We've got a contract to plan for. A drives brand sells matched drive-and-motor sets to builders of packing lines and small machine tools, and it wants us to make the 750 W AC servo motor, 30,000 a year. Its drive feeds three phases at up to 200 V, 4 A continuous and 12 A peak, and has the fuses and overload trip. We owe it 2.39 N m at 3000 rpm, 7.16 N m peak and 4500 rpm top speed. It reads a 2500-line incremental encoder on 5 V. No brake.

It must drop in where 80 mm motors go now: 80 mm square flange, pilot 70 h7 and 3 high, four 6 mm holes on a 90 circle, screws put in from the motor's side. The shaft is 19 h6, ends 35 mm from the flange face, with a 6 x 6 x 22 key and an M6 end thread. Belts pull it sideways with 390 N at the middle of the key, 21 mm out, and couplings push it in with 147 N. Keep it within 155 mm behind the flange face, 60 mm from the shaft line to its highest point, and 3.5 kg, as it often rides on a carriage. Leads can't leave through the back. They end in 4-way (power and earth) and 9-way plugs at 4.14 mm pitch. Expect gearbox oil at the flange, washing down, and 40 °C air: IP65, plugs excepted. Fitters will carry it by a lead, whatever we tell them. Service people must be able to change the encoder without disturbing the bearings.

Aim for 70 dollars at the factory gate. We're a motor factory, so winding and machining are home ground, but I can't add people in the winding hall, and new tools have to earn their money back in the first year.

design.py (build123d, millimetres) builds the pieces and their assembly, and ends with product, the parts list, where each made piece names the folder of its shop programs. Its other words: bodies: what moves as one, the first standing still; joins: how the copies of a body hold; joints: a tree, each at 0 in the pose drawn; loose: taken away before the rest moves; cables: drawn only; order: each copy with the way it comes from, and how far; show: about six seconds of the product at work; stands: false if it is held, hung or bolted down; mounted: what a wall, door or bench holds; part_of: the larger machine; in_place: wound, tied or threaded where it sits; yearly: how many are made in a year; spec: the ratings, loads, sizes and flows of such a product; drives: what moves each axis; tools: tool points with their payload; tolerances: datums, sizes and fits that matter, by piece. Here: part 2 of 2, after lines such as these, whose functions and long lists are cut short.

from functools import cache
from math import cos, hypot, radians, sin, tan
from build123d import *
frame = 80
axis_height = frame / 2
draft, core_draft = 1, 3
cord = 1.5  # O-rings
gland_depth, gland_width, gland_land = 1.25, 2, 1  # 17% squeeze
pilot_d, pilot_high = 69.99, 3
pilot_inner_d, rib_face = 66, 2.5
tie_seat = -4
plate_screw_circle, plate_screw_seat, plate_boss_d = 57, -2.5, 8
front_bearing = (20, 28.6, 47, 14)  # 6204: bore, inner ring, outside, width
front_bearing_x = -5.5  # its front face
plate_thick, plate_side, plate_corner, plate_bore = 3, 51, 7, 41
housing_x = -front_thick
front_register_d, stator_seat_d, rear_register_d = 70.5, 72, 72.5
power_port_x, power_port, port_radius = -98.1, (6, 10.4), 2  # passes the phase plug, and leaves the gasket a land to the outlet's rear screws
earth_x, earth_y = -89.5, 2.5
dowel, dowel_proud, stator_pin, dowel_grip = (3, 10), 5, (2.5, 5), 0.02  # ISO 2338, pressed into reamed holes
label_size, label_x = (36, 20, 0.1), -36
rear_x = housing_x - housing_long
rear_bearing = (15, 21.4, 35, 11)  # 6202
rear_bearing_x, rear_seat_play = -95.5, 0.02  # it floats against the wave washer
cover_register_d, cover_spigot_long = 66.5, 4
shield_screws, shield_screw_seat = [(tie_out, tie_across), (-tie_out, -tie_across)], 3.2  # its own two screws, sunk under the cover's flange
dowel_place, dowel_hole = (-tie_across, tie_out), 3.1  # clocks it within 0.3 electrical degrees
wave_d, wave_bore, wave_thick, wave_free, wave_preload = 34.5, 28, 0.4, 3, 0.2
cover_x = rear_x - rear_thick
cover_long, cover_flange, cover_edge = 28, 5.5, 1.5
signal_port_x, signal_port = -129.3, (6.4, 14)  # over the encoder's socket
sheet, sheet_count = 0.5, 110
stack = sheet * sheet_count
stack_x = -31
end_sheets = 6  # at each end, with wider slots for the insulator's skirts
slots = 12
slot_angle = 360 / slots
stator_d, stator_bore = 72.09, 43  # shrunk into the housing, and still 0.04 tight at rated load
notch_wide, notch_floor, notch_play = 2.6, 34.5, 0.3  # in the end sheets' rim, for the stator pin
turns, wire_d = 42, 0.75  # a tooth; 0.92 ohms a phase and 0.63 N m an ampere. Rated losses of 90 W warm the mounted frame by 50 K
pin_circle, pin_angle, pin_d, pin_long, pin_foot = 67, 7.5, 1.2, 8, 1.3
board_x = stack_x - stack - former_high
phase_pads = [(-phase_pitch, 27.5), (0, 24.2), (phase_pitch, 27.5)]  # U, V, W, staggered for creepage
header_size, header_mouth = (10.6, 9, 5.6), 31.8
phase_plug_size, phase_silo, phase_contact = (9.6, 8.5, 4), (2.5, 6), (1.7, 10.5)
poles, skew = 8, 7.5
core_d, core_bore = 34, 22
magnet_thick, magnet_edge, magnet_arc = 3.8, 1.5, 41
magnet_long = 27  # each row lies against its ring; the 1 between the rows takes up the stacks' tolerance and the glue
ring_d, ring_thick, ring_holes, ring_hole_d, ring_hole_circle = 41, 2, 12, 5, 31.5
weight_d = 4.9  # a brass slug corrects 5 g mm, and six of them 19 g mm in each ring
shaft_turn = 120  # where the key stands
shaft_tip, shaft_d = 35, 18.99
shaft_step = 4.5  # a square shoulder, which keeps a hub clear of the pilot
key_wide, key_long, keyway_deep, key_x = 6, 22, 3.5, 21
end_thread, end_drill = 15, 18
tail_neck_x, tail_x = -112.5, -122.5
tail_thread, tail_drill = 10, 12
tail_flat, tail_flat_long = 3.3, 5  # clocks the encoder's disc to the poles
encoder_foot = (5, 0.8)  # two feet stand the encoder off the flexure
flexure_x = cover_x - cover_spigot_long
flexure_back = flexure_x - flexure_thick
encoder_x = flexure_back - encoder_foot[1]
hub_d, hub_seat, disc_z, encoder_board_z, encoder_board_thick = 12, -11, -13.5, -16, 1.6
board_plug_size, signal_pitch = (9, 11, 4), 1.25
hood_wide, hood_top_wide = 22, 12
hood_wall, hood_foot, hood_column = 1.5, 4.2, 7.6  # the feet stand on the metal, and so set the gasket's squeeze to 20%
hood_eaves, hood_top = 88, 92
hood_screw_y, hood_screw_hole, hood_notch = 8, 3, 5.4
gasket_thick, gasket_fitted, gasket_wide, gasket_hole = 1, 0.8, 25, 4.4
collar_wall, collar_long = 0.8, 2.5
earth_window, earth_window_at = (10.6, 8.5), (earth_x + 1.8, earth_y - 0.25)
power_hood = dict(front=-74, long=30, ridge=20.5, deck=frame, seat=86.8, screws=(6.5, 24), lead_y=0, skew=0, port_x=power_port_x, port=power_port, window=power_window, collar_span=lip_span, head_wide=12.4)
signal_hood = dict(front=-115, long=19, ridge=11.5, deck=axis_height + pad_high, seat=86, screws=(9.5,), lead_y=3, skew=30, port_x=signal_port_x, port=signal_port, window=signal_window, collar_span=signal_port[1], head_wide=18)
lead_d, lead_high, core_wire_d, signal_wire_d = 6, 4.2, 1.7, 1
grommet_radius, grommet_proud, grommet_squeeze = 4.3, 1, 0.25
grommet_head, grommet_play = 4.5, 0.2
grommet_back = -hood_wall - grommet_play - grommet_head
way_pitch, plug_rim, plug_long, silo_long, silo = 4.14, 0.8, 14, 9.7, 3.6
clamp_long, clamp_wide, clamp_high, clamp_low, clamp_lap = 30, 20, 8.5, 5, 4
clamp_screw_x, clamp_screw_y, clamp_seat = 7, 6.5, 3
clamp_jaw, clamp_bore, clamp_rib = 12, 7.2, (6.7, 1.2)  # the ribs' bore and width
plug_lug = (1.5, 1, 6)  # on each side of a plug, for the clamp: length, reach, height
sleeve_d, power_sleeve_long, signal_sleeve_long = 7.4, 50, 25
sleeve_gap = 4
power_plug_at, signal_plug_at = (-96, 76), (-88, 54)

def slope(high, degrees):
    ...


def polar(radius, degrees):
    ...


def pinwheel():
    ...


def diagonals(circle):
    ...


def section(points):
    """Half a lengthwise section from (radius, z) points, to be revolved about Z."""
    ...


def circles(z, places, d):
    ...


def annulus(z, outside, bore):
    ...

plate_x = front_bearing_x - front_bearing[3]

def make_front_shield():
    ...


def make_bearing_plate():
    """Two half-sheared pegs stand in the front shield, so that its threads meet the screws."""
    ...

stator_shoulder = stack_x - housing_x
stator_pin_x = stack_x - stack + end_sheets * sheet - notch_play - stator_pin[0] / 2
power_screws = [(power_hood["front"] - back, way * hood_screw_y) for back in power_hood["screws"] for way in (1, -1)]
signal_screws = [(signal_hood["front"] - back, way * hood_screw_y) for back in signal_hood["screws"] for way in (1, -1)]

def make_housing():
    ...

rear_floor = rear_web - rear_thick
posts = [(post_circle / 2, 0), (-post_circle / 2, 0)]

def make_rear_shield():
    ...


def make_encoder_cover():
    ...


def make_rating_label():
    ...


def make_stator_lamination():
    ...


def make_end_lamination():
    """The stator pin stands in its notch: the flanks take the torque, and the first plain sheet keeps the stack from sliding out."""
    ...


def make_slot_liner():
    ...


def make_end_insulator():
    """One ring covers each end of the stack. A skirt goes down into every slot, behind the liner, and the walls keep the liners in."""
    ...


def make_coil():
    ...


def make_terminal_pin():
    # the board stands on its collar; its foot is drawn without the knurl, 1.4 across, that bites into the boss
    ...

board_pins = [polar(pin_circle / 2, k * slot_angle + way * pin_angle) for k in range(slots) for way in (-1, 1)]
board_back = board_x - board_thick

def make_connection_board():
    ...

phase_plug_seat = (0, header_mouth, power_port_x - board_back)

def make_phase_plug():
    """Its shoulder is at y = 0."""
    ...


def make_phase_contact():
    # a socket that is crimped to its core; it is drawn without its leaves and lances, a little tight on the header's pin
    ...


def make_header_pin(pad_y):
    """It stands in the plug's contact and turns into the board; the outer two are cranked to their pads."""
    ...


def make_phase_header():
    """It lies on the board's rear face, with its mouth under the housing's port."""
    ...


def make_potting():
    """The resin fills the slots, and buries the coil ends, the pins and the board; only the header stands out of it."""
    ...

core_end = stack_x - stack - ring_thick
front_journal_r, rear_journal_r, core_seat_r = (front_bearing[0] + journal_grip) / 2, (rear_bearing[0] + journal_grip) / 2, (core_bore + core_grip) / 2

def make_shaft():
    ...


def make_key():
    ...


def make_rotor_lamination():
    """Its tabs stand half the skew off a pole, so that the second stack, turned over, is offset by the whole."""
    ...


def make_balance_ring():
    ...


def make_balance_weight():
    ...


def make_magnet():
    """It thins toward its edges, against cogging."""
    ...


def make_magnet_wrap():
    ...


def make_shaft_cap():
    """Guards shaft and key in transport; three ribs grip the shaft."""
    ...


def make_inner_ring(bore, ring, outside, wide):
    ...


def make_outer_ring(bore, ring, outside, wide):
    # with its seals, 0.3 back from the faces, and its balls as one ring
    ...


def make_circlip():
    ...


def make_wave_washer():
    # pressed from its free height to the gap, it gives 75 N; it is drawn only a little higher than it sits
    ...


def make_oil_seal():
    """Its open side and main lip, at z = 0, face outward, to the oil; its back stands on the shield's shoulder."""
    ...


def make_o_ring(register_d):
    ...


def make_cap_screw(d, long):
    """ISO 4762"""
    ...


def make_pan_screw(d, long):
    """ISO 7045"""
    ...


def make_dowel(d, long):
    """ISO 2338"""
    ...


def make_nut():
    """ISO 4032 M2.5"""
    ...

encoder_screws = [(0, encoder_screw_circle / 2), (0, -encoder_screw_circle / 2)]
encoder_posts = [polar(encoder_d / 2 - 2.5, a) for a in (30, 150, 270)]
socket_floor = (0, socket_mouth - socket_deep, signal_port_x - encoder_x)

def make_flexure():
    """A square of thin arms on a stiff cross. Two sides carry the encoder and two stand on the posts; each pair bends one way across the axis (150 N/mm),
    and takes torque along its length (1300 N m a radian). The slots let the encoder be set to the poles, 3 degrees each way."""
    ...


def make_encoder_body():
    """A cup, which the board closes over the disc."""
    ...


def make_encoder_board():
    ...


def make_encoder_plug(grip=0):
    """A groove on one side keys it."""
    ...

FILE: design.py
def make_encoder_hub():
    bottom = tail_x - encoder_x
    with BuildPart() as hub:
        revolve(section([
            (4.3, 2), (hub_d / 2, 2), (hub_d / 2, disc_z + 1), (9, disc_z + 1), (9, disc_z), (5, disc_z), (5, disc_z - 2), (3.75, disc_z - 2),
            (3.75, hub_seat), (2.15, hub_seat), (2.15, bottom), (4, bottom), (4, 1.7),
        ]), Axis.Z)
        with Locations((tail_flat + 0.02, 0, bottom)):
            Box(1, 6, tail_flat_long - 1, align=(Align.MIN, Align.CENTER, Align.MIN))
    return hub.part


def make_encoder_disc():
    with BuildPart() as disc:
        extrude(annulus(disc_z, 32, 10), amount=-1)
    return disc.part


# ---------------------------------------------------------------- outlets, leads and plugs


def hips(base, inset):
    """An outlet's section across the motor."""
    eaves, top, half = hood_eaves - base - inset / 2, hood_top - base - inset, hood_wide / 2 - inset
    with BuildSketch(Plane.YZ) as gable:
        Polygon((-half, 0), (half, 0), (half, eaves), (hood_top_wide / 2 - inset / 2, top), (inset / 2 - hood_top_wide / 2, top), (-half, eaves), align=None)
    return gable.sketch


def hood_form(long, ridge, base, inset):
    """An outlet's hipped shape, from its front wall at x = 0 backward; with inset, the room inside it."""
    eaves, top = hood_eaves - base - inset / 2, hood_top - base - inset
    with BuildPart() as form:
        with BuildSketch():
            with Locations((-long / 2, 0)):
                RectangleRounded(long - 2 * inset, hood_wide - 2 * inset, 0.5 if inset else 0.9)
        extrude(amount=top, taper=draft)
        extrude(hips(base, inset), amount=-long, mode=Mode.INTERSECT)
        with BuildSketch(Plane.XZ):
            Polygon((0, 0), (0, top), (inset / 4 - ridge, top), (inset - long, eaves - inset / 4), (inset - long, 0), align=None)
        extrude(amount=hood_wide, both=True, mode=Mode.INTERSECT)
    return form.part


def lead_plane(lead_y, skew, z=0):
    """Square to a lead, at the middle of the outlet's front wall."""
    return Plane(origin=(-hood_wall / 2, lead_y, z), x_dir=(*polar(1, skew + 90), 0), z_dir=(*polar(1, skew), 0))


def arch(radius, lead_y, skew, lean=0):
    """The section of a grommet's nose."""
    foot = radius + slope(lead_high, lean)
    with BuildSketch(lead_plane(lead_y, skew)) as shape:
        with BuildLine():
            Polyline((-radius, lead_high), (-foot, 0), (foot, 0), (radius, lead_high))
            ThreePointArc((radius, lead_high), (0, lead_high + radius), (-radius, lead_high))
        make_face()
    return shape.sketch


def notches(z, screws, wide):
    with BuildSketch(Plane.XY.offset(z)) as shape:
        with Locations(*[(-back, way * (hood_screw_y + 4)) for back in screws for way in (1, -1)]):
            SlotCenterToCenter(8, wide, rotation=90)
    return shape.sketch


def outlet_skin(long, ridge, deck, seat, screws, **hood):
    base = deck + gasket_fitted
    with BuildPart() as skin:
        add(hood_form(long, ridge, base, 0))
        extrude(notches(seat - base, screws, hood_notch), amount=8, taper=-draft, mode=Mode.SUBTRACT)
    return skin.part


def make_outlet(long, ridge, deck, seat, screws, lead_y, skew, **hood):
    base = deck + gasket_fitted
    places = [(-back, way * hood_screw_y) for back in screws for way in (1, -1)]
    with BuildPart() as room:
        add(hood_form(long, ridge, base, hood_wall))
        extrude(notches(0, screws, hood_column), amount=hood_top - base, taper=-draft, mode=Mode.SUBTRACT)
        if long - screws[-1] < hood_column:  # the last columns run on into the rear wall
            with BuildSketch():
                with Locations(*[(-screws[-1], way * (hood_screw_y + 4)) for way in (1, -1)]):
                    Rectangle(hood_column, 8 + hood_column, align=(Align.MAX, Align.CENTER))
            extrude(amount=hood_top - base, taper=-draft, mode=Mode.SUBTRACT)
    with BuildPart() as hood:
        add(outlet_skin(long, ridge, deck, seat, screws))
        add(room.part, mode=Mode.SUBTRACT)
        extrude(circles(0, places, hood_foot), amount=-gasket_fitted, taper=core_draft)
        extrude(circles(-gasket_fitted, places, hood_screw_hole), amount=seat - deck, taper=draft, mode=Mode.SUBTRACT)
        with BuildPart(mode=Mode.SUBTRACT):
            extrude(arch(grommet_radius - grommet_squeeze, lead_y, skew, draft), amount=6, both=True)
            with Locations((-hood_wall - 0.3, 0, 0)):
                Box(5, hood_wide, 30, align=(Align.MIN, Align.CENTER, Align.CENTER), mode=Mode.INTERSECT)
    return hood.part


def parted(plan):
    """A block with draft both ways from the mould's parting, which runs through the lead's axis."""
    with BuildPart() as block:
        extrude(plan, amount=2 * lead_high, dir=(0, 0, 1), taper=draft)
        extrude(plan, amount=lead_high, dir=(0, 0, -1), taper=draft)
    return block.part


def grommet_form(deck, screws, lead_y, skew, head_wide, **hood):
    """Its nose seals the arch of the outlet; its head fills the bay behind it, so that the front wall takes a pull on the lead and the screw columns a push."""
    with BuildSketch(Plane.XY.offset(lead_high)) as nose:
        with Locations((grommet_proud, 0)):
            Rectangle(grommet_proud + 2 * hood_wall, 2 * hood_wide, align=(Align.MAX, Align.CENTER))
    with BuildSketch(Plane.XY.offset(lead_high)) as head:
        with Locations((grommet_back, 0)):
            Rectangle(grommet_head, head_wide, align=(Align.MIN, Align.CENTER))
        with Locations((-screws[0], hood_screw_y), (-screws[0], -hood_screw_y)):
            Circle(hood_column / 2 + grommet_play, mode=Mode.SUBTRACT)
    with BuildPart() as form:
        add(parted(head.sketch))
        extrude(hips(deck + gasket_fitted, hood_wall + grommet_play), amount=2 * grommet_back, mode=Mode.INTERSECT)
        with BuildPart():
            extrude(arch(grommet_radius, lead_y, skew, -0.6 * draft), amount=8, both=True)
            add(parted(nose.sketch), mode=Mode.INTERSECT)
    return form.part


def make_grommet(**hood):
    """Hard polyurethane, moulded onto its lead's jacket."""
    with BuildPart() as grommet:
        add(grommet_form(**hood))
        with BuildSketch(lead_plane(hood["lead_y"], hood["skew"], lead_high)):
            Circle(lead_d / 2)
        extrude(amount=12, both=True, mode=Mode.SUBTRACT)
    return grommet.part


def port_outline(z, x, size, radius):
    with BuildSketch(Plane.XY.offset(z)) as port:
        with Locations((x, 0)):
            RectangleRounded(*size, radius)
    return port.sketch


def make_gasket(front, long, screws, port_x, port, window, collar_span, **hood):
    """Its collar locates it in the port, and guides the plug."""
    with BuildPart() as gasket:
        with BuildSketch():
            with Locations((-long / 2, 0)):
                RectangleRounded(long, gasket_wide, 1.5)
            with Locations(*[(-back, way * hood_screw_y) for back in screws for way in (1, -1)]):
                Circle(gasket_hole / 2, mode=Mode.SUBTRACT)
            if front - long < earth_x < front:
                with Locations((earth_window_at[0] - front, earth_window_at[1])):
                    RectangleRounded(*earth_window, 2, mode=Mode.SUBTRACT)
        extrude(amount=gasket_thick)
        with BuildPart():
            extrude(port_outline(0, port_x - front, port, port_radius), amount=-collar_long, taper=core_draft)
            Box(2 * long, collar_span, 2 * collar_long, mode=Mode.INTERSECT)
        extrude(port_outline(gasket_thick, port_x - front, window, port_radius - collar_wall), amount=-collar_long - gasket_thick, taper=core_draft, mode=Mode.SUBTRACT)
    return gasket.part


lug_thick, lug_barrel, star_thick = 0.8, (2.9, 3.5), 0.4
lug_reach, lug_high = 5.2, 1.55  # to the barrel's axis


def make_earth_lug():
    """A flag terminal: the core comes round the screw's head into its barrel."""
    barrel = Plane(origin=(lug_reach, 0, lug_high), z_dir=(0, -1, 0))
    with BuildPart() as lug:
        with BuildSketch():
            Circle(5.6 / 2)
            Rectangle(lug_reach, 2.6, align=(Align.MIN, Align.MAX))
            Circle(3.2 / 2, mode=Mode.SUBTRACT)
        extrude(amount=lug_thick)
        with Locations(barrel):
            Cylinder(lug_barrel[0] / 2, lug_barrel[1], align=(Align.CENTER, Align.CENTER, Align.MIN))
            Cylinder(core_wire_d / 2, lug_barrel[1], align=(Align.CENTER, Align.CENTER, Align.MIN), mode=Mode.SUBTRACT)
    return lug.part


def make_toothed_washer():
    """DIN 6797 A 3.2"""
    with BuildPart() as washer:
        with BuildSketch():
            Circle(6 / 2)
            Circle(3.2 / 2, mode=Mode.SUBTRACT)
            with PolarLocations(6 / 2, 6):
                Rectangle(1.4, 1.2, mode=Mode.SUBTRACT)
        extrude(amount=star_thick)
    return washer.part


def plug_wide(rows):
    return rows * way_pitch + 2 * plug_rim


def make_plug(rows):
    # the leads enter at x = 0; chamfered silos key it, a latch holds it, and its pins are drawn in one with it
    half = plug_wide(rows) / 2
    with BuildPart() as plug:
        with BuildSketch(Plane.YZ):
            RectangleRounded(2 * half, 2 * half, 0.5)
        extrude(amount=plug_long)
        Box(plug_lug[0], 2 * (half + plug_lug[1]), plug_lug[2], align=(Align.MIN, Align.CENTER, Align.CENTER))
        with BuildSketch(Plane.YZ.offset(plug_long)) as silos:
            with GridLocations(way_pitch, way_pitch, rows, rows):
                Rectangle(silo, silo)
            chamfer(silos.vertices().group_by(Axis.Y)[0], 0.8)
        extrude(amount=silo_long)
        with BuildSketch(Plane.YZ):
            with GridLocations(way_pitch, way_pitch, rows, rows):
                Circle(3 / 2)
        extrude(amount=6, mode=Mode.SUBTRACT)
        with BuildSketch(Plane.YZ.offset(plug_long + silo_long)):
            with GridLocations(way_pitch, way_pitch, rows, rows):
                Circle(2.4 / 2)
                Circle(1 / 2, mode=Mode.SUBTRACT)
        extrude(amount=-silo_long + 1, mode=Mode.SUBTRACT)
        with BuildSketch():
            with Locations((0, half)):
                Polygon((10.5, 0), (12.5, 0), (12.5, 1.6), (19, 1.6), (19, 0.6), (20, 0.6), (21.5, 2), (21.5, 2.7), (6, 2.7), (5, 3.4), (5, 1.9), (10.5, 1.6), align=None)
        extrude(amount=2, both=True)
    return plug.part


def make_clamp_half():
    """Half the signal plug's cable clamp: it takes a screw head on one side and a nut on the other. Three ribs squeeze the sleeved lead, and two grooves hold the plug's lugs."""
    grip = plug_wide(3)
    with BuildPart() as half:
        with BuildSketch(Plane.XZ):
            Polygon((0, 0), (clamp_long, 0), (clamp_long, clamp_high), (21, clamp_high), (clamp_jaw, clamp_low), (0, clamp_low), align=None)
        extrude(amount=clamp_wide / 2, both=True)
        fillet(half.edges().filter_by(Axis.Z), 0.8)
        with BuildSketch(Plane.XZ):
            Polygon((clamp_jaw, 0), (clamp_long, 0), (clamp_long, grip / 2), (21.5, grip / 2), (clamp_jaw, clamp_bore / 2 + 0.1), align=None)
        extrude(amount=grip / 2, both=True, mode=Mode.SUBTRACT)
        with Locations((clamp_long - clamp_lap - 0.05, 0, 0)):
            Box(plug_lug[0] + 0.1, grip + 2 * plug_lug[1] + 0.2, plug_lug[2] + 0.2, align=(Align.MIN, Align.CENTER, Align.CENTER), mode=Mode.SUBTRACT)
        with BuildPart(mode=Mode.SUBTRACT):
            with Locations(Plane.YZ):
                Cylinder(clamp_bore / 2, clamp_jaw, align=(Align.CENTER, Align.CENTER, Align.MIN))
            with BuildSketch(*[Plane.YZ.offset(clamp_screw_x + k * 2.5 * clamp_rib[1]) for k in (-1, 0, 1)]):
                Circle(clamp_bore / 2 + 1)
                Circle(clamp_rib[0] / 2, mode=Mode.SUBTRACT)
            extrude(amount=clamp_rib[1] / 2, both=True, mode=Mode.SUBTRACT)
        with Locations((clamp_screw_x, clamp_screw_y, clamp_low), (clamp_screw_x, -clamp_screw_y, clamp_low)):
            Hole(2.7 / 2)
        with BuildSketch(Plane.XY.offset(clamp_seat)):
            with Locations((clamp_screw_x, clamp_screw_y)):
                Circle(5.3 / 2)
            with Locations((clamp_screw_x, -clamp_screw_y)):
                RegularPolygon(5.1 / 2, 6, major_radius=False)
        extrude(amount=clamp_low, mode=Mode.SUBTRACT)
    return half.part


def make_sleeve(long):
    with BuildPart() as sleeve:
        with BuildSketch(Plane.YZ):
            Circle(sleeve_d / 2)
            Circle(lead_d / 2, mode=Mode.SUBTRACT)
        extrude(amount=-long)
    return sleeve.part


# ---------------------------------------------------------------- assembly


def at(x, turn=0):
    """On the motor's axis at x: the piece's z toward the shaft end, its y up."""
    return Plane(origin=(x, 0, axis_height), x_dir=(0, 1, 0), z_dir=(1, 0, 0)).location * Rot(0, 0, turn)


over = Rot(180, 0, 0)  # turned to face the rear
teeth = [k * slot_angle for k in range(slots)]
power_plug_place = Pos(*power_plug_at, plug_wide(2) / 2) * Rot(0, 0, 180)
clamp_place = Pos(*signal_plug_at, clamp_high) * Rot(0, 0, 180)

if __name__ == "__main__":
    stator_lamination, end_lamination, rotor_lamination, end_insulator = make_stator_lamination(), make_end_lamination(), make_rotor_lamination(), make_end_insulator()
    slot_liner, coil, terminal_pin, magnet = make_slot_liner(), make_coil(), make_terminal_pin(), make_magnet()
    balance_ring, balance_weight, clamp_half, nut = make_balance_ring(), make_balance_weight(), make_clamp_half(), make_nut()
    outer_pin, phase_socket = make_header_pin(phase_pads[0][1]), make_phase_contact()
    short_screw, long_screw, outlet_screw = make_cap_screw(3, 12), make_cap_screw(3, 20), make_cap_screw(2.5, 10)
    board_screw, flexure_screw, body_screw, clamp_screw = make_pan_screw(2, 6), make_pan_screw(3, 6), make_pan_screw(2.5, 5), make_pan_screw(2.5, 8)
    gland = gland_land + gland_width / 2
    rows = ((stack_x - magnet_long, skew / 2), (stack_x - stack, -skew / 2))
    sheets = [at(stack_x - (k + 1) * sheet) for k in range(sheet_count)]
    assembly = Compound(children=[
        at(housing_x) * make_housing(),  # Housing-1
        at(0) * make_front_shield(),  # Front shield-1
        at(rear_x) * make_rear_shield(),  # Rear shield-1
        at(cover_x) * make_encoder_cover(),  # Encoder cover-1
        at(plate_x - plate_thick) * make_bearing_plate(),  # Bearing plate-1
        *[at(tie_seat) * Pos(*place) * short_screw for place in pinwheel()],  # Front tie screw
        *[at(cover_x - cover_flange) * Pos(*place) * over * long_screw for place in pinwheel()],  # Rear tie screw
        *[at(plate_screw_seat) * Pos(*place) * long_screw for place in diagonals(plate_screw_circle)],  # Plate screw
        *[at(cover_x + shield_screw_seat) * Pos(*place) * over * short_screw for place in shield_screws],  # Shield screw
        at(rear_x - dowel_proud) * Pos(*dowel_place) * make_dowel(*dowel),  # Shield dowel-1
        Pos(stator_pin_x, 0, axis_height + notch_floor) * make_dowel(*stator_pin),  # Stator pin-1
        at(housing_x - gland) * make_o_ring(front_register_d),  # Front O-ring-1
        at(rear_x + gland) * make_o_ring(rear_register_d),  # Rear O-ring-1
        at(cover_x - gland) * make_o_ring(cover_register_d),  # Cover O-ring-1
        at(rib_face) * over * make_oil_seal(),  # Oil seal-1
        at(plate_x) * make_outer_ring(*front_bearing),  # Front bearing outer ring-1
        at(plate_x) * make_inner_ring(*front_bearing),  # Front bearing inner ring-1
        at(rear_bearing_x - rear_bearing[3]) * make_outer_ring(*rear_bearing),  # Rear bearing outer ring-1
        at(rear_bearing_x - rear_bearing[3]) * make_inner_ring(*rear_bearing),  # Rear bearing inner ring-1
        at(rear_x + rear_floor) * make_wave_washer(),  # Wave washer-1
        *[place * stator_lamination for place in sheets[end_sheets:-end_sheets]],  # Stator lamination
        *[place * end_lamination for place in sheets[:end_sheets] + sheets[-end_sheets:]],  # End lamination
        *[at(stack_x - stack / 2, turn + slot_angle / 2) * slot_liner for turn in teeth],  # Slot liner
        *[place * end_insulator for place in (at(stack_x), at(stack_x - stack) * over)],  # End insulator
        *[at(stack_x - stack - pin_foot - pin_long) * Pos(*place) * terminal_pin for place in board_pins],  # Terminal pin
        *[at(stack_x - stack / 2, turn) * coil for turn in teeth],  # Coil
        at(board_x) * Rot(0, 180, 0) * make_connection_board(),  # Connection board-1
        at(board_back) * make_phase_header(),  # Phase header-1
        at(board_back) * make_header_pin(phase_pads[1][1]),  # Middle header pin-1
        *[at(board_back) * Pos(x, 0, 0) * outer_pin for x, y in phase_pads[::2]],  # Outer header pin
        at(board_back) * Pos(phase_plug_seat) * make_phase_plug(),  # Phase plug-1
        *[at(board_back) * Pos(phase_plug_seat) * Pos(x, 0, 0) * phase_socket for x, y in phase_pads],  # Phase contact
        at(stack_x - stack / 2) * make_potting(),  # Potting-1
        at(0, shaft_turn) * make_shaft(),  # Shaft-1
        at(key_x, shaft_turn) * Pos(shaft_d / 2 - keyway_deep, 0, 0) * make_key(),  # Key-1
        at(front_bearing_x, shaft_turn) * make_circlip(),  # Circlip-1
        *[at(stack_x - (k + 1) * sheet, shaft_turn) * rotor_lamination if k < sheet_count / 2 else at(stack_x - k * sheet, shaft_turn) * over * rotor_lamination for k in range(sheet_count)],  # Rotor lamination
        *[at(x, shaft_turn) * balance_ring for x in (stack_x, core_end)],  # Balance ring
        *[at(x, shaft_turn + turn) * Pos(ring_hole_circle / 2, 0, 0) * balance_weight for x, turn in ((stack_x, 150), (core_end, 210))],  # Balance weight
        *[at(x, shaft_turn + offset + k * 360 / poles) * magnet for x, offset in rows for k in range(poles)],  # Magnet
        at(stack_x - stack, shaft_turn) * make_magnet_wrap(),  # Magnet wrap-1
        at(shaft_step, shaft_turn) * make_shaft_cap(),  # Shaft cap-1
        at(flexure_back) * make_flexure(),  # Flexure-1
        at(encoder_x) * make_encoder_body(),  # Encoder body-1
        at(encoder_x) * make_encoder_board(),  # Encoder board-1
        at(encoder_x, shaft_turn) * make_encoder_hub(),  # Encoder hub-1
        at(encoder_x) * make_encoder_disc(),  # Encoder disc-1
        *[at(encoder_x + encoder_board_z - encoder_board_thick) * Pos(*place) * over * board_screw for place in encoder_posts],  # Board screw
        at(encoder_x) * Pos(socket_floor) * make_encoder_plug(),  # Encoder plug-1
        at(encoder_x + hub_seat) * over * make_cap_screw(4, 12),  # Hub screw-1
        *[at(flexure_x) * Pos(*place) * body_screw for place in encoder_screws],  # Encoder screw
        *[at(flexure_back) * Pos(*place) * over * flexure_screw for place in posts],  # Flexure screw
        Pos(power_hood["front"], 0, power_hood["deck"]) * make_gasket(**power_hood),  # Power gasket-1
        Pos(power_hood["front"], 0, power_hood["deck"] + gasket_fitted) * make_grommet(**power_hood),  # Power grommet-1
        Pos(power_hood["front"], 0, power_hood["deck"] + gasket_fitted) * make_outlet(**power_hood),  # Power outlet-1
        *[Pos(*place, power_hood["seat"]) * outlet_screw for place in power_screws],  # Power outlet screw
        Pos(signal_hood["front"], 0, signal_hood["deck"]) * make_gasket(**signal_hood),  # Signal gasket-1
        Pos(signal_hood["front"], 0, signal_hood["deck"] + gasket_fitted) * make_grommet(**signal_hood),  # Signal grommet-1
        Pos(signal_hood["front"], 0, signal_hood["deck"] + gasket_fitted) * make_outlet(**signal_hood),  # Signal outlet-1
        *[Pos(*place, signal_hood["seat"]) * outlet_screw for place in signal_screws],  # Signal outlet screw
        Pos(earth_x, earth_y, frame) * make_earth_lug(),  # Earth lug-1
        Pos(earth_x, earth_y, frame + lug_thick) * make_toothed_washer(),  # Earth washer-1
        Pos(earth_x, earth_y, frame + lug_thick + star_thick) * make_pan_screw(3, 5),  # Earth screw-1
        Pos(label_x, 0, frame) * make_rating_label(),  # Rating label-1
        power_plug_place * make_plug(2),  # Power plug-1
        power_plug_place * Pos(-sleeve_gap, 0, 0) * make_sleeve(power_sleeve_long),  # Lead sleeve-1
        clamp_place * Pos(clamp_jaw, 0, 0) * make_sleeve(signal_sleeve_long),  # Signal sleeve-1
        clamp_place * Pos(clamp_long - clamp_lap, 0, 0) * make_plug(3),  # Signal plug-1
        *[clamp_place * side * clamp_half for side in (Location(), over)],  # Plug clamp half
        *[clamp_place * side * Pos(clamp_screw_x, clamp_screw_y, clamp_seat) * clamp_screw for side in (Location(), over)],  # Clamp screw
        *[clamp_place * side * Pos(clamp_screw_x, -clamp_screw_y, clamp_seat) * nut for side in (Location(), over)],  # Clamp nut
    ])

# ---------------------------------------------------------------- product


def copies(piece, count, first=1):
    return [f"{piece}-{k}" for k in range(first, first + count)]


def singly(names, way, travel):
    return [{"put": [name], "from": way, "travel": travel} for name in names]


def bonded(names):
    return [[a, b, "glue"] for a, b in zip(names, names[1:])]


def locked(screws, into):
    return [[screw, into, "glue"] for screw in screws]


def run(start, heading, *legs):
    """Points along a cable. A leg is a straight length, or (radius, new heading) for a bend."""
    here, way = Vector(start), Vector(heading).normalized()
    points = [(here, way)]
    for leg in legs:
        if isinstance(leg, tuple):
            radius, new = leg[0], Vector(leg[1]).normalized()
            for to in ((way + new).normalized(), new):
                here, way = here + (way + to) * slope(radius, way.get_angle(to) / 2), to
                points.append((here, way))
        else:
            here += way * leg
            points.append((here, way))
    return points


def cable(d, finish, *runs):
    return {"d": d, "finish": finish, "through": [["frame", [round(v, 2) for v in at], [round(v, 3) for v in way]] for points in runs for at, way in points]}


def jacket_depth(skew):
    """How far a lead's jacket runs on behind the middle of the outlet's front wall: just through its grommet."""
    return (-grommet_back - hood_wall / 2) / cos(radians(skew)) + slope(lead_d / 2, skew) + 0.3


def lead_start(front, deck, lead_y, skew, **hood):
    """Where a lead's jacket ends, and the way it leaves."""
    way = Vector(*polar(1, skew))
    return Vector(front - hood_wall / 2, lead_y, deck + gasket_fitted + lead_high) - way * jacket_depth(skew), way


def made(folder, material, finish, **more):
    return {"folder": folder, "material": material, "finish": finish, **more}


def bought(name, material, finish, **more):
    return {"bought": name, "material": material, "finish": finish, **more}


def black_screw(name):
    return {"bought": name, "finish": "blackened steel"}


def o_ring(register_d):
    return {"bought": f"ORING {register_d - 2 * gland_depth:g}x{cord:g}", "material": "rubber NBR"}


def fit(drawn, z, under, over):
    """A round face about a piece's own axis, and its band about the size as drawn."""
    return {"at": [0, -drawn / 2, z], "size": [under, over]}


def iso_fit(drawn, z, lower, upper):
    """The same for an ISO fit, whose deviations count from the nominal size."""
    return fit(drawn, z, *(round(round(drawn) + deviation - drawn, 3) for deviation in (lower, upper)))


rated_torque, peak_torque, top_rpm, side_load, thrust = 2.39, 7.16, 4500, 390, 147
FRONT, REAR, UP, DOWN, AWAY = [1, 0, 0], [-1, 0, 0], [0, 0, 1], [0, 0, -1], [0, 1, 0]
stator_stack = copies("End lamination", end_sheets) + copies("Stator lamination", sheet_count - 2 * end_sheets) + copies("End lamination", end_sheets, end_sheets + 1)
rotor_stack = copies("Rotor lamination", sheet_count)
front_pack, rear_pack = rotor_stack[:sheet_count // 2], rotor_stack[sheet_count // 2:]
liners, coils, pins, magnets = copies("Slot liner", slots), copies("Coil", slots), copies("Terminal pin", 2 * slots), copies("Magnet", 2 * poles)
front_former, rear_former = copies("End insulator", 2)
key_way = [0, *polar(1, shaft_turn)]
encoder = "hollow-shaft incremental optical encoder 42 x 20, bore 8, 2500 lines, 8-pole UVW, wire-saving line driver, 5 V 0.2 A, to 100 C"
header = "3-way keyed side-entry board header, 3.0 pitch, 600 V 12 A, to 150 C"
phase_plug = "3-way keyed plug with crimped contacts, 3.0 pitch, 600 V 12 A, to 125 C"
header_pins, phase_contacts = ["Outer header pin-1", "Middle header pin-1", "Outer header pin-2"], copies("Phase contact", 3)
clamp = "cable clamp for a 9-way Mini-Universal MATE-N-LOK plug"

power_start, power_way = lead_start(**power_hood)
signal_start, signal_way = lead_start(**signal_hood)
power_end, signal_end = Vector(*power_plug_at, plug_wide(2) / 2), Vector(*signal_plug_at, clamp_high)
lead_bend, core_bend, core_offset = 24, 5.2, 0.9


def hanging_lead(start, way, first, end, reach, sag):
    """Out of the outlet, over the far side, forward, and back along the floor to the jacket's end."""
    points = run(start, way, jacket_depth(way.get_angle(Vector(FRONT))) + hood_wall / 2, (first, AWAY))
    forward = Vector(1, 0, -sag)
    points += run(points[-1][0], AWAY, end.Y - points[-1][0].Y - lead_bend, (lead_bend, forward), reach)[1:]
    here, way = points[-1]
    points += run(here, way, ((here.Z - end.Z) / (1 + way.X), DOWN), ((here.Z - end.Z) / (1 + way.X), REAR))[1:]
    return points + run(end, REAR)


def phase_core(y, across, high):
    """From its contact in the phase plug, forward over the earth screw and into the jacket."""
    start = Vector(power_port_x, y, axis_height + header_mouth - phase_silo[1] + phase_contact[1])
    return run(start, UP, 4.5, (core_bend, FRONT)) + run(power_start + (0, across * core_offset, high * core_offset), FRONT)


def earth_core():
    """It goes loosely round its screw. At 34 long against the phases' 25, it is the last core to come taut."""
    end, wound = power_start - (0, core_offset, core_offset), 270
    rise, points = end.Z - frame - lug_high, []
    for angle in range(0, wound + 1, 45):
        way = Vector(*polar(1, angle + 90), rise / lug_reach / radians(wound)).normalized()
        points.append((Vector(earth_x, earth_y, frame + lug_high + rise * angle / wound) + (*polar(lug_reach, angle), 0), way))
    return points + run(end, FRONT)


def signal_wires():
    """From the jacket's end straight down the window to the encoder's plug, which is drawn out before the cover comes off."""
    top = Vector(signal_port_x, 0, axis_height + socket_floor[1] + board_plug_size[1])
    side = Vector(UP).cross(signal_way)
    ways = sorted(((k - 2) * signal_pitch, row * signal_pitch / 2) for k in range(5) for row in (1, -1))[:9]
    places = [(a, b) for a in (-1, 0, 1) for b in (1, 0, -1)]
    return [run(signal_start + (side * a + Vector(UP) * b) * 1.1 * signal_wire_d, -signal_way) + run(top + (x, y, 0), DOWN) for (a, b), (y, x) in zip(places, ways)]


def fanned(end, jacket, plug, rows, d):
    """The cores between a jacket's end and the plug's pins."""
    steps = [k - (rows - 1) / 2 for k in range(rows)]
    return [run(end + (-jacket, a * d, b * d), REAR) + run(end + (-plug, a * way_pitch, b * way_pitch), REAR, 6) for a in steps for b in steps]


power_jacket, signal_jacket = -sleeve_gap - 3, 14  # where they end, along their plugs
core_colours = ["red plastic", "blue plastic", "white plastic", "#9db52a plastic"]  # U, V, W, earth

product = {
    "name": "AC servo motor 750 W, 80 mm flange",
    "yearly": 30000,
    "pieces": {
        "Housing": made("housing", "aluminium 6063-T6", "black anodise"),
        "Front shield": made("front_shield", "aluminium A380", "black paint"),
        "Rear shield": made("rear_shield", "aluminium A380", "black paint"),
        "Encoder cover": made("encoder_cover", "aluminium A380", "black paint"),
        "Bearing plate": made("bearing_plate", "structural steel S355", "zinc steel"),
        "Stator lamination": made("stator_lamination", "electrical steel M400-50A", "steel"),
        "End lamination": made("end_lamination", "electrical steel M400-50A", "steel"),
        "Slot liner": made("slot_liner", "PET", "#ece6cf plastic"),  # polyester film faced with aramid paper, class F
        "End insulator": made("end_insulator", "PBT-GF30 V0", "black plastic"),
        "Connection board": made("connection_board", "FR4", "green"),
        "Shaft": made("shaft", "steel C45", "steel", threads=[
            {"male": False, "d": 6, "pitch": 1, "from": [0, 0, shaft_tip], "to": [0, 0, shaft_tip - end_thread]},
            {"male": False, "d": 4, "pitch": 0.7, "from": [0, 0, tail_x], "to": [0, 0, tail_x + tail_thread]}]),
        "Rotor lamination": made("rotor_lamination", "electrical steel M400-50A", "steel"),
        "Balance ring": made("balance_ring", "brass C260", "brass"),
        "Flexure": made("flexure", "stainless spring steel 301", "stainless steel"),
        "Power outlet": made("power_outlet", "aluminium A380", "black paint"),
        "Signal outlet": made("signal_outlet", "aluminium A380", "black paint"),
        "Power gasket": made("power_gasket", "rubber NBR", "black rubber"),
        "Signal gasket": made("signal_gasket", "rubber NBR", "black rubber"),
        "Power grommet": made("power_grommet", "TPU", "black rubber"),  # both 95 Shore A, in the 105 C grade of the leads' jackets
        "Signal grommet": made("signal_grommet", "TPU", "black rubber"),
        "Rating label": made("rating_label", "PET", "#c9ccd0 plastic"),
        "Shaft cap": made("shaft_cap", "LDPE", "#e6e6e4 plastic", flexible=True),
        "Coil": bought(f"enamelled copper winding wire {wire_d}, class F, {turns} turns, 200 V 4 A", "copper", "copper", grams=23.3),
        "Terminal pin": bought(f"tinned solder pin with knurled foot and collar, {pin_d} x {pin_long}", "brass C260", "tin", grams=0.1),
        "Phase header": bought(header, "PPS-GF40", "black plastic", grams=0.7),
        "Middle header pin": bought(header, "brass C260", "tin", grams=0.05),
        "Outer header pin": bought(header, "brass C260", "tin", grams=0.06),
        "Phase plug": bought(phase_plug, "PA6-GF30 V0", "black plastic", grams=0.5),
        "Phase contact": bought(phase_plug, "brass C260", "tin", grams=0.15),
        "Potting": bought("epoxy potting resin, class F", "epoxy resin", "#e9e4d4 plastic", grams=65),
        "Magnet": bought(f"NdFeB N45SH arc magnet 13 x {magnet_thick} x {magnet_long}, nickel plated", "NdFeB", "nickel", grams=8.2),
        "Magnet wrap": bought("resin-impregnated glass banding tape 0.2", "glass fibre", "#c9b56a plastic", grams=3),
        "Balance weight": bought(f"brass balancing slug {weight_d} x {ring_thick}", "brass C260", "brass", grams=0.32),  # as many, and in such holes, as the balancing machine finds
        "Front bearing outer ring": {"bought": "BEARING 6204", "grams": 76},
        "Front bearing inner ring": {"bought": "BEARING 6204", "grams": 30},
        "Rear bearing outer ring": {"bought": "BEARING 6202", "grams": 32},
        "Rear bearing inner ring": {"bought": "BEARING 6202", "grams": 13},
        "Circlip": bought("circlip DIN 471 20 x 1.2", "spring steel", "blackened steel", flexible=True),
        "Wave washer": bought(f"wave washer {wave_d} x {wave_bore} x {wave_thick}, free height {wave_free}, for a 35 bearing", "spring steel", "blackened steel", flexible=True),
        "Oil seal": bought("shaft seal TC 20 x 32 x 5", "rubber NBR", "black rubber", grams=5),  # drawn without its steel stiffener and garter spring
        "Front O-ring": o_ring(front_register_d),
        "Rear O-ring": o_ring(rear_register_d),
        "Cover O-ring": o_ring(cover_register_d),
        "Key": bought("parallel key DIN 6885 A 6 x 6 x 22", "steel C45", "steel"),

        "Encoder body": bought(encoder, "aluminium 6061-T6", "aluminium", grams=40, threads=[
            *[{"male": False, "d": 2.5, "pitch": 0.45, "from": [x, y, encoder_foot[1]], "to": [x, y, -5.5]} for x, y in encoder_screws],
            *[{"male": False, "d": 2, "pitch": 0.4, "from": [x, y, encoder_board_z], "to": [x, y, encoder_board_z + 6]} for x, y in encoder_posts]]),
        "Encoder board": bought(encoder, "FR4", "#1c7a3a plastic", grams=7),
        "Encoder hub": bought(encoder, "stainless steel 303", "stainless steel", grams=10),
        "Encoder disc": bought(encoder, "glass", "clear", grams=2),
        "Encoder plug": bought("10-way keyed board plug, two rows, 1.25 pitch, 1 A", "PA6", "white plastic"),
        "Board screw": {"bought": "ISO7045 M2x6"},  # they come fitted, as part of the encoder
        "Front tie screw": black_screw("ISO4762 M3x12"),
        "Rear tie screw": black_screw("ISO4762 M3x20"),
        "Plate screw": black_screw("ISO4762 M3x20"),
        "Shield screw": black_screw("ISO4762 M3x12"),
        "Shield dowel": {"bought": "ISO2338 3x10"},
        "Stator pin": {"bought": "ISO2338 2.5x5"},
        "Hub screw": black_screw("ISO4762 M4x12"),
        "Power outlet screw": black_screw("ISO4762 M2.5x10"),
        "Signal outlet screw": black_screw("ISO4762 M2.5x10"),
        "Encoder screw": {"bought": "ISO7045 M2.5x5"},
        "Flexure screw": {"bought": "ISO7045 M3x6"},
        "Earth screw": {"bought": "ISO7045 M3x5"},
        "Earth washer": bought("toothed lock washer DIN 6797 A 3.2", "spring steel", "zinc steel"),  # sold captive on the earth screw, and drawn flat
        "Earth lug": bought("crimp flag ring terminal M3, 0.75 mm2, protective earth", "copper", "tin"),
        "Power plug": bought("4-way Mini-Universal MATE-N-LOK plug with pins, 600 V 9 A", "PA6", "white plastic", grams=3),
        "Signal plug": bought("9-way Mini-Universal MATE-N-LOK plug with pins, 600 V 9 A", "PA6", "white plastic", grams=6),
        "Plug clamp half": bought(clamp, "PA6", "black plastic"),
        "Clamp screw": {"bought": "ISO7045 M2.5x8"},
        "Clamp nut": {"bought": "ISO4032 M2.5"},
        "Lead sleeve": bought(f"heat-shrink sleeve 9/3 x {power_sleeve_long}", "rubber", "black rubber"),
        "Signal sleeve": bought(f"heat-shrink sleeve 9/3 x {signal_sleeve_long}", "rubber", "black rubber"),
    },
    "bodies": {
        "frame": ["Housing-1"],
        "rotor": [
            "Shaft-1", "Key-1", "Circlip-1", *rotor_stack, *magnets, "Magnet wrap-1", *copies("Balance ring", 2), *copies("Balance weight", 2),
            "Front bearing inner ring-1", "Rear bearing inner ring-1", "Encoder hub-1", "Encoder disc-1", "Hub screw-1",
        ],
        "cap": ["Shaft cap-1"],
    },
    "joins": [
        *bonded(stator_stack), *bonded(front_pack), *bonded(rear_pack),  # the strip's bonding varnish, baked under pressure
        *[[name, "Housing-1", "press"] for name in stator_stack],  # shrink fit
        *[[name, "Housing-1", "press"] for name in ("Stator pin-1", "Shield dowel-1")],
        *[[former, stator_stack[end], "press"] for former, end in ((front_former, 0), (rear_former, -1))],  # by its six pegs, which go through five sheets
        *[[pin, rear_former, "press"] for pin in pins],
        *[[pin, coils[k // 2], "solder"] for k, pin in enumerate(pins)],
        *[[name, "Connection board-1", "solder"] for name in pins + header_pins],
        *[[coil, former, "tie"] for coil in coils for former in (front_former, rear_former)],  # wound over both
        *[["Potting-1", name, "glue"] for name in coils + liners + [front_former, rear_former, "Connection board-1"]],
        *[[name, "Shaft-1", "press"] for name in rotor_stack + copies("Balance ring", 2) + ["Key-1", "Front bearing inner ring-1", "Rear bearing inner ring-1"]],
        *[[name, f"Balance ring-{k // poles + 1}", "glue"] for k, name in enumerate(magnets)],
        *[["Magnet wrap-1", name, "glue"] for name in magnets],  # the tape's resin, cured
        *[[weight, ring, "glue"] for weight, ring in zip(copies("Balance weight", 2), copies("Balance ring", 2))],
        ["Encoder disc-1", "Encoder hub-1", "glue"],
        ["Encoder plug-1", "Encoder board-1", "press"],  # held by its contacts and a friction lock
        ["Phase plug-1", "Phase header-1", "press"],  # likewise, and the outlet's rear columns stand over its shoulders
        ["Circlip-1", "Shaft-1", "snap"],
        ["Oil seal-1", "Front shield-1", "press"],
        ["Rating label-1", "Housing-1", "glue"],
        # medium-strength thread locker, which a hand tool undoes
        *locked(copies("Front tie screw", 4) + copies("Rear tie screw", 4) + copies("Shield screw", 2), "Housing-1"),
        *locked(copies("Plate screw", 4), "Bearing plate-1"),
        *locked(["Hub screw-1"], "Shaft-1"),
        *locked(copies("Encoder screw", 2), "Encoder body-1"),
        *locked(copies("Flexure screw", 2), "Rear shield-1"),
        *locked(copies("Signal outlet screw", 2), "Encoder cover-1"),
        # the same compound seals the eight holes that lead into the motor
        *locked(copies("Power outlet screw", 4), "Housing-1"),
        *locked(copies("Plate screw", 4), "Front shield-1"),
    ],
    "joints": [
        {"name": "shaft", "type": "hinge", "on": "frame", "moves": "rotor", "at": [0, 0, axis_height], "axis": FRONT},
        {"name": "cap", "type": "slide", "on": "rotor", "moves": "cap", "at": [shaft_step, 0, axis_height], "axis": FRONT, "range": [0, 45], "loose": True},  # it sticks on by its ribs, and is pulled off before use
    ],
    "drives": [{"joint": "shaft", "by": ["Coil-1", "Magnet-1"], "rated": rated_torque, "peak": peak_torque, "speed": top_rpm * 6, "brake": False}],
    "tools": [{"on": "Shaft-1", "at": [key_x, 0, axis_height], "payload_kg": round(side_load / 9.81, 1)}],
    # Supply, from the separate drive, which holds the fuses and the overload trip, and whose stop input and line contactor take the torque away:
    # - motor rail: three phases of up to 200 V, 4 A rated and 12 A peak. Power plug 1 to 3 (U, V, W), 0.75 mm2 cores of the power lead, phase plug and header, connection board, twelve coils in star.
    # - protective earth: power plug 4, the green and yellow core, earth lug, a screw of its own in the housing. Bare joint faces and screws carry it on to shields, cover and outlets.
    # - encoder rail: 5 V, 0.2 A. Signal plug 7 and 8, signal lead, socket of the encoder's board. A, B and Z come back as pairs on 1 to 6, the shield on 9.
    # There is no brake, fan or other sensor. Inside the jackets the cores aren't drawn
    "cables": [
        cable(lead_d, "black rubber", hanging_lead(power_start, power_way, lead_bend, power_end - (power_jacket, 0, 0), 3, 0)),
        *[cable(core_wire_d, colour, phase_core(-pad[0], *place)) for colour, pad, place in zip(core_colours, phase_pads, [(1, -1), (1, 1), (-1, 1)])],
        cable(core_wire_d, core_colours[3], earth_core()),
        *[cable(core_wire_d, colour, points) for colour, points in zip(core_colours, fanned(power_end, power_jacket, 0, 2, 2 * core_offset))],
        cable(lead_d, "black rubber", hanging_lead(signal_start, signal_way, 18.2, signal_end - (signal_jacket, 0, 0), 68, 0.3)),
        *[cable(signal_wire_d, "grey plastic", points) for points in signal_wires() + fanned(signal_end, signal_jacket, clamp_long - clamp_lap, 3, 1.1)],
    ],
    "order": [
        {"group": "board", "steps": [{"put": ["Connection board-1"]}, {"put": ["Phase header-1", *header_pins], "from": REAR, "travel": 10}]},
        {"group": "stator", "steps": [
            *singly(stator_stack, REAR, 5),
            {"put": [front_former], "from": FRONT, "travel": 10},
            {"put": liners, "from": REAR, "travel": 60},  # they stop on the front insulator's walls
            {"put": [rear_former], "from": REAR, "travel": 10},
            {"put": pins, "from": REAR, "travel": 10},
            {"put": coils, "in_place": "wound"},
            {"put": ["@board"], "from": REAR, "travel": 10},
            {"put": ["Potting-1"], "in_place": "poured"},  # under vacuum, once every joint has been inspected
        ]},
        {"group": "front pack", "steps": singly(front_pack, REAR, 5)},
        {"group": "rear pack", "steps": singly(rear_pack, REAR, 5)},
        {"group": "front shield", "steps": [
            {"put": ["Front shield-1"]},
            {"put": ["Front bearing inner ring-1", "Front bearing outer ring-1"], "from": REAR, "travel": 20},
            {"put": ["Bearing plate-1"], "from": REAR, "travel": 10},
            {"put": copies("Plate screw", 4), "from": FRONT, "travel": 30},
            {"put": ["Front O-ring-1"], "from": REAR, "travel": 15},
        ]},
        {"group": "rotor", "steps": [
            {"put": ["Shaft-1"]},
            {"put": ["Balance ring-1"], "from": REAR, "travel": 100},
            *singly(["@front pack", "@rear pack"], REAR, 100),
            {"put": ["Balance ring-2"], "from": REAR, "travel": 40},
            *[{"put": [name], "from": [0, *polar(1, shaft_turn + (1 if k < poles else -1) * skew / 2 + k * 360 / poles)], "travel": 10} for k, name in enumerate(magnets)],
            {"put": ["Magnet wrap-1"], "in_place": "wound"},
            {"put": ["Balance weight-1"], "from": FRONT, "travel": 5},
            {"put": ["Balance weight-2"], "from": REAR, "travel": 5},
            {"put": ["Rear bearing inner ring-1", "Rear bearing outer ring-1"], "from": REAR, "travel": 30},
            {"put": ["@front shield"], "from": FRONT, "travel": 60},  # pressed on by the inner ring, through the seal's bore
            {"put": ["Circlip-1"], "from": FRONT, "travel": 45},
            {"put": ["Oil seal-1"], "from": FRONT, "travel": 40},  # back first, over a sleeve that covers keyway and shoulder
        ]},
        {"group": "rear shield", "steps": [
            {"put": ["Rear shield-1"]},
            {"put": ["Wave washer-1"], "from": FRONT, "travel": 15},
            {"put": ["Rear O-ring-1"], "from": FRONT, "travel": 15},
            {"put": ["Cover O-ring-1"], "from": REAR, "travel": 15},
        ]},
        {"group": "encoder", "steps": [  # it is bought assembled, and only the flexure is added
            {"put": ["Encoder body-1", "Encoder hub-1", "Encoder disc-1", "Encoder board-1"]},
            {"put": copies("Board screw", 3), "from": REAR, "travel": 10},
            {"put": ["Flexure-1"], "from": FRONT, "travel": 10},
            {"put": copies("Encoder screw", 2), "from": FRONT, "travel": 10},
        ]},
        {"group": "earth screw", "steps": [{"put": ["Earth screw-1"]}, {"put": ["Earth washer-1"], "from": DOWN, "travel": 8}]},
        {"put": ["Housing-1"]},
        {"put": ["Shield dowel-1"], "from": REAR, "travel": 10},
        {"put": ["@stator"], "from": REAR, "travel": 90},  # into the warm housing, from a mandrel that turns the notch to the pin's hole
        {"put": ["Stator pin-1"], "from": UP, "travel": 10},
        {"put": ["Power gasket-1"], "from": UP, "travel": 15},
        {"put": ["Earth lug-1"], "from": UP, "travel": 10},
        {"put": ["@earth screw"], "from": UP, "travel": 10},
        {"put": ["Phase plug-1", *phase_contacts], "from": UP, "travel": 20},
        {"put": ["Power grommet-1"], "from": UP, "travel": 10},
        {"put": ["Power outlet-1"], "from": UP, "travel": 15},
        {"put": copies("Power outlet screw", 4), "from": UP, "travel": 20},
        {"put": ["@rotor"], "from": FRONT, "travel": 120},
        {"put": copies("Front tie screw", 4), "from": FRONT, "travel": 20},
        {"put": ["@rear shield"], "from": REAR, "travel": 30},
        {"put": copies("Shield screw", 2), "from": REAR, "travel": 20},
        {"put": ["@encoder"], "from": REAR, "travel": 15},
        {"put": ["Hub screw-1"], "from": REAR, "travel": 25},
        {"put": copies("Flexure screw", 2), "from": REAR, "travel": 25},
        {"put": ["Encoder cover-1"], "from": REAR, "travel": 30},
        {"put": copies("Rear tie screw", 4), "from": REAR, "travel": 45},
        {"put": ["Signal gasket-1"], "from": UP, "travel": 15},
        {"put": ["Encoder plug-1"], "from": UP, "travel": 20},
        {"put": ["Signal grommet-1"], "from": UP, "travel": 10},
        {"put": ["Signal outlet-1"], "from": UP, "travel": 15},
        {"put": copies("Signal outlet screw", 2), "from": UP, "travel": 20},
        {"put": ["Lead sleeve-1", "Signal sleeve-1"], "from": REAR, "travel": 55},
        {"put": ["Power plug-1", "Signal plug-1"], "from": REAR, "travel": 20},
        {"put": ["Plug clamp half-2"], "from": DOWN, "travel": 15},
        {"put": ["Plug clamp half-1"], "from": UP, "travel": 15},
        {"put": ["Clamp nut-1"], "from": UP, "travel": 10},
        {"put": ["Clamp nut-2"], "from": DOWN, "travel": 10},
        {"put": ["Clamp screw-1"], "from": UP, "travel": 15},
        {"put": ["Clamp screw-2"], "from": DOWN, "travel": 15},
        {"put": ["Rating label-1"], "from": UP, "travel": 5},
        {"put": ["Key-1"], "from": key_way, "travel": 10},
        {"put": ["Shaft cap-1"], "from": FRONT, "travel": 40},
    ],
    "show": [
        {"move": {"cap": 45}, "seconds": 1},
        {"move": {"shaft": 90}, "seconds": 0.7},
        {"move": {"shaft": -90}, "seconds": 0.8},
        {"move": {"shaft": 1080}, "seconds": 2.5, "steady": True},
        {"move": {"cap": 0}, "seconds": 1},
    ],
    "tolerances": {
        "Front shield": {"features": [iso_fit(pilot_d, pilot_high / 2, -0.03, 0)]},  # h7
        "Shaft": {"features": [
            iso_fit(shaft_d, key_x, -0.013, 0),  # h6
            iso_fit(2 * front_journal_r, front_bearing_x - front_bearing[3] / 2, 0.002, 0.015),  # k6
            iso_fit(2 * rear_journal_r, rear_bearing_x - rear_bearing[3] / 2, 0.001, 0.012),  # k6
        ]},
        "Housing": {"features": [iso_fit(stator_seat_d, stator_shoulder - stack / 2, -0.03, 0)]},  # M7
        **{name: {"features": [fit(stator_d, sheet / 2, -0.045, 0.045)]} for name in ("Stator lamination", "End lamination")},
        "Rotor lamination": {"features": [fit(core_bore, sheet / 2, -0.03, 0.03)]},
    },
    "stands": False,
    "mounted": ["Front shield-1"],  # bolted to the machine by its flange
    "part_of": "servo axis, whose drive feeds and protects it",
    "spec": {
        "grams": 3000,  # roughly
        "volts": 200, "watts": 750,  # the drive's output, and the power at the shaft
        "ip": 65,  # but for the plugs
        "mates": [["Front shield-1", "PCD 90"], ["Shaft-1", "M6"]],
        "loads": [
            {"on": "Shaft-1", "newtons": side_load, "way": DOWN, "at": [key_x, 0, axis_height]},
            {"on": "Shaft-1", "newtons": thrust, "way": REAR, "at": [shaft_tip, 0, axis_height]},
            {"joint": "shaft", "newton_metres": peak_torque},
        ],
    },
}
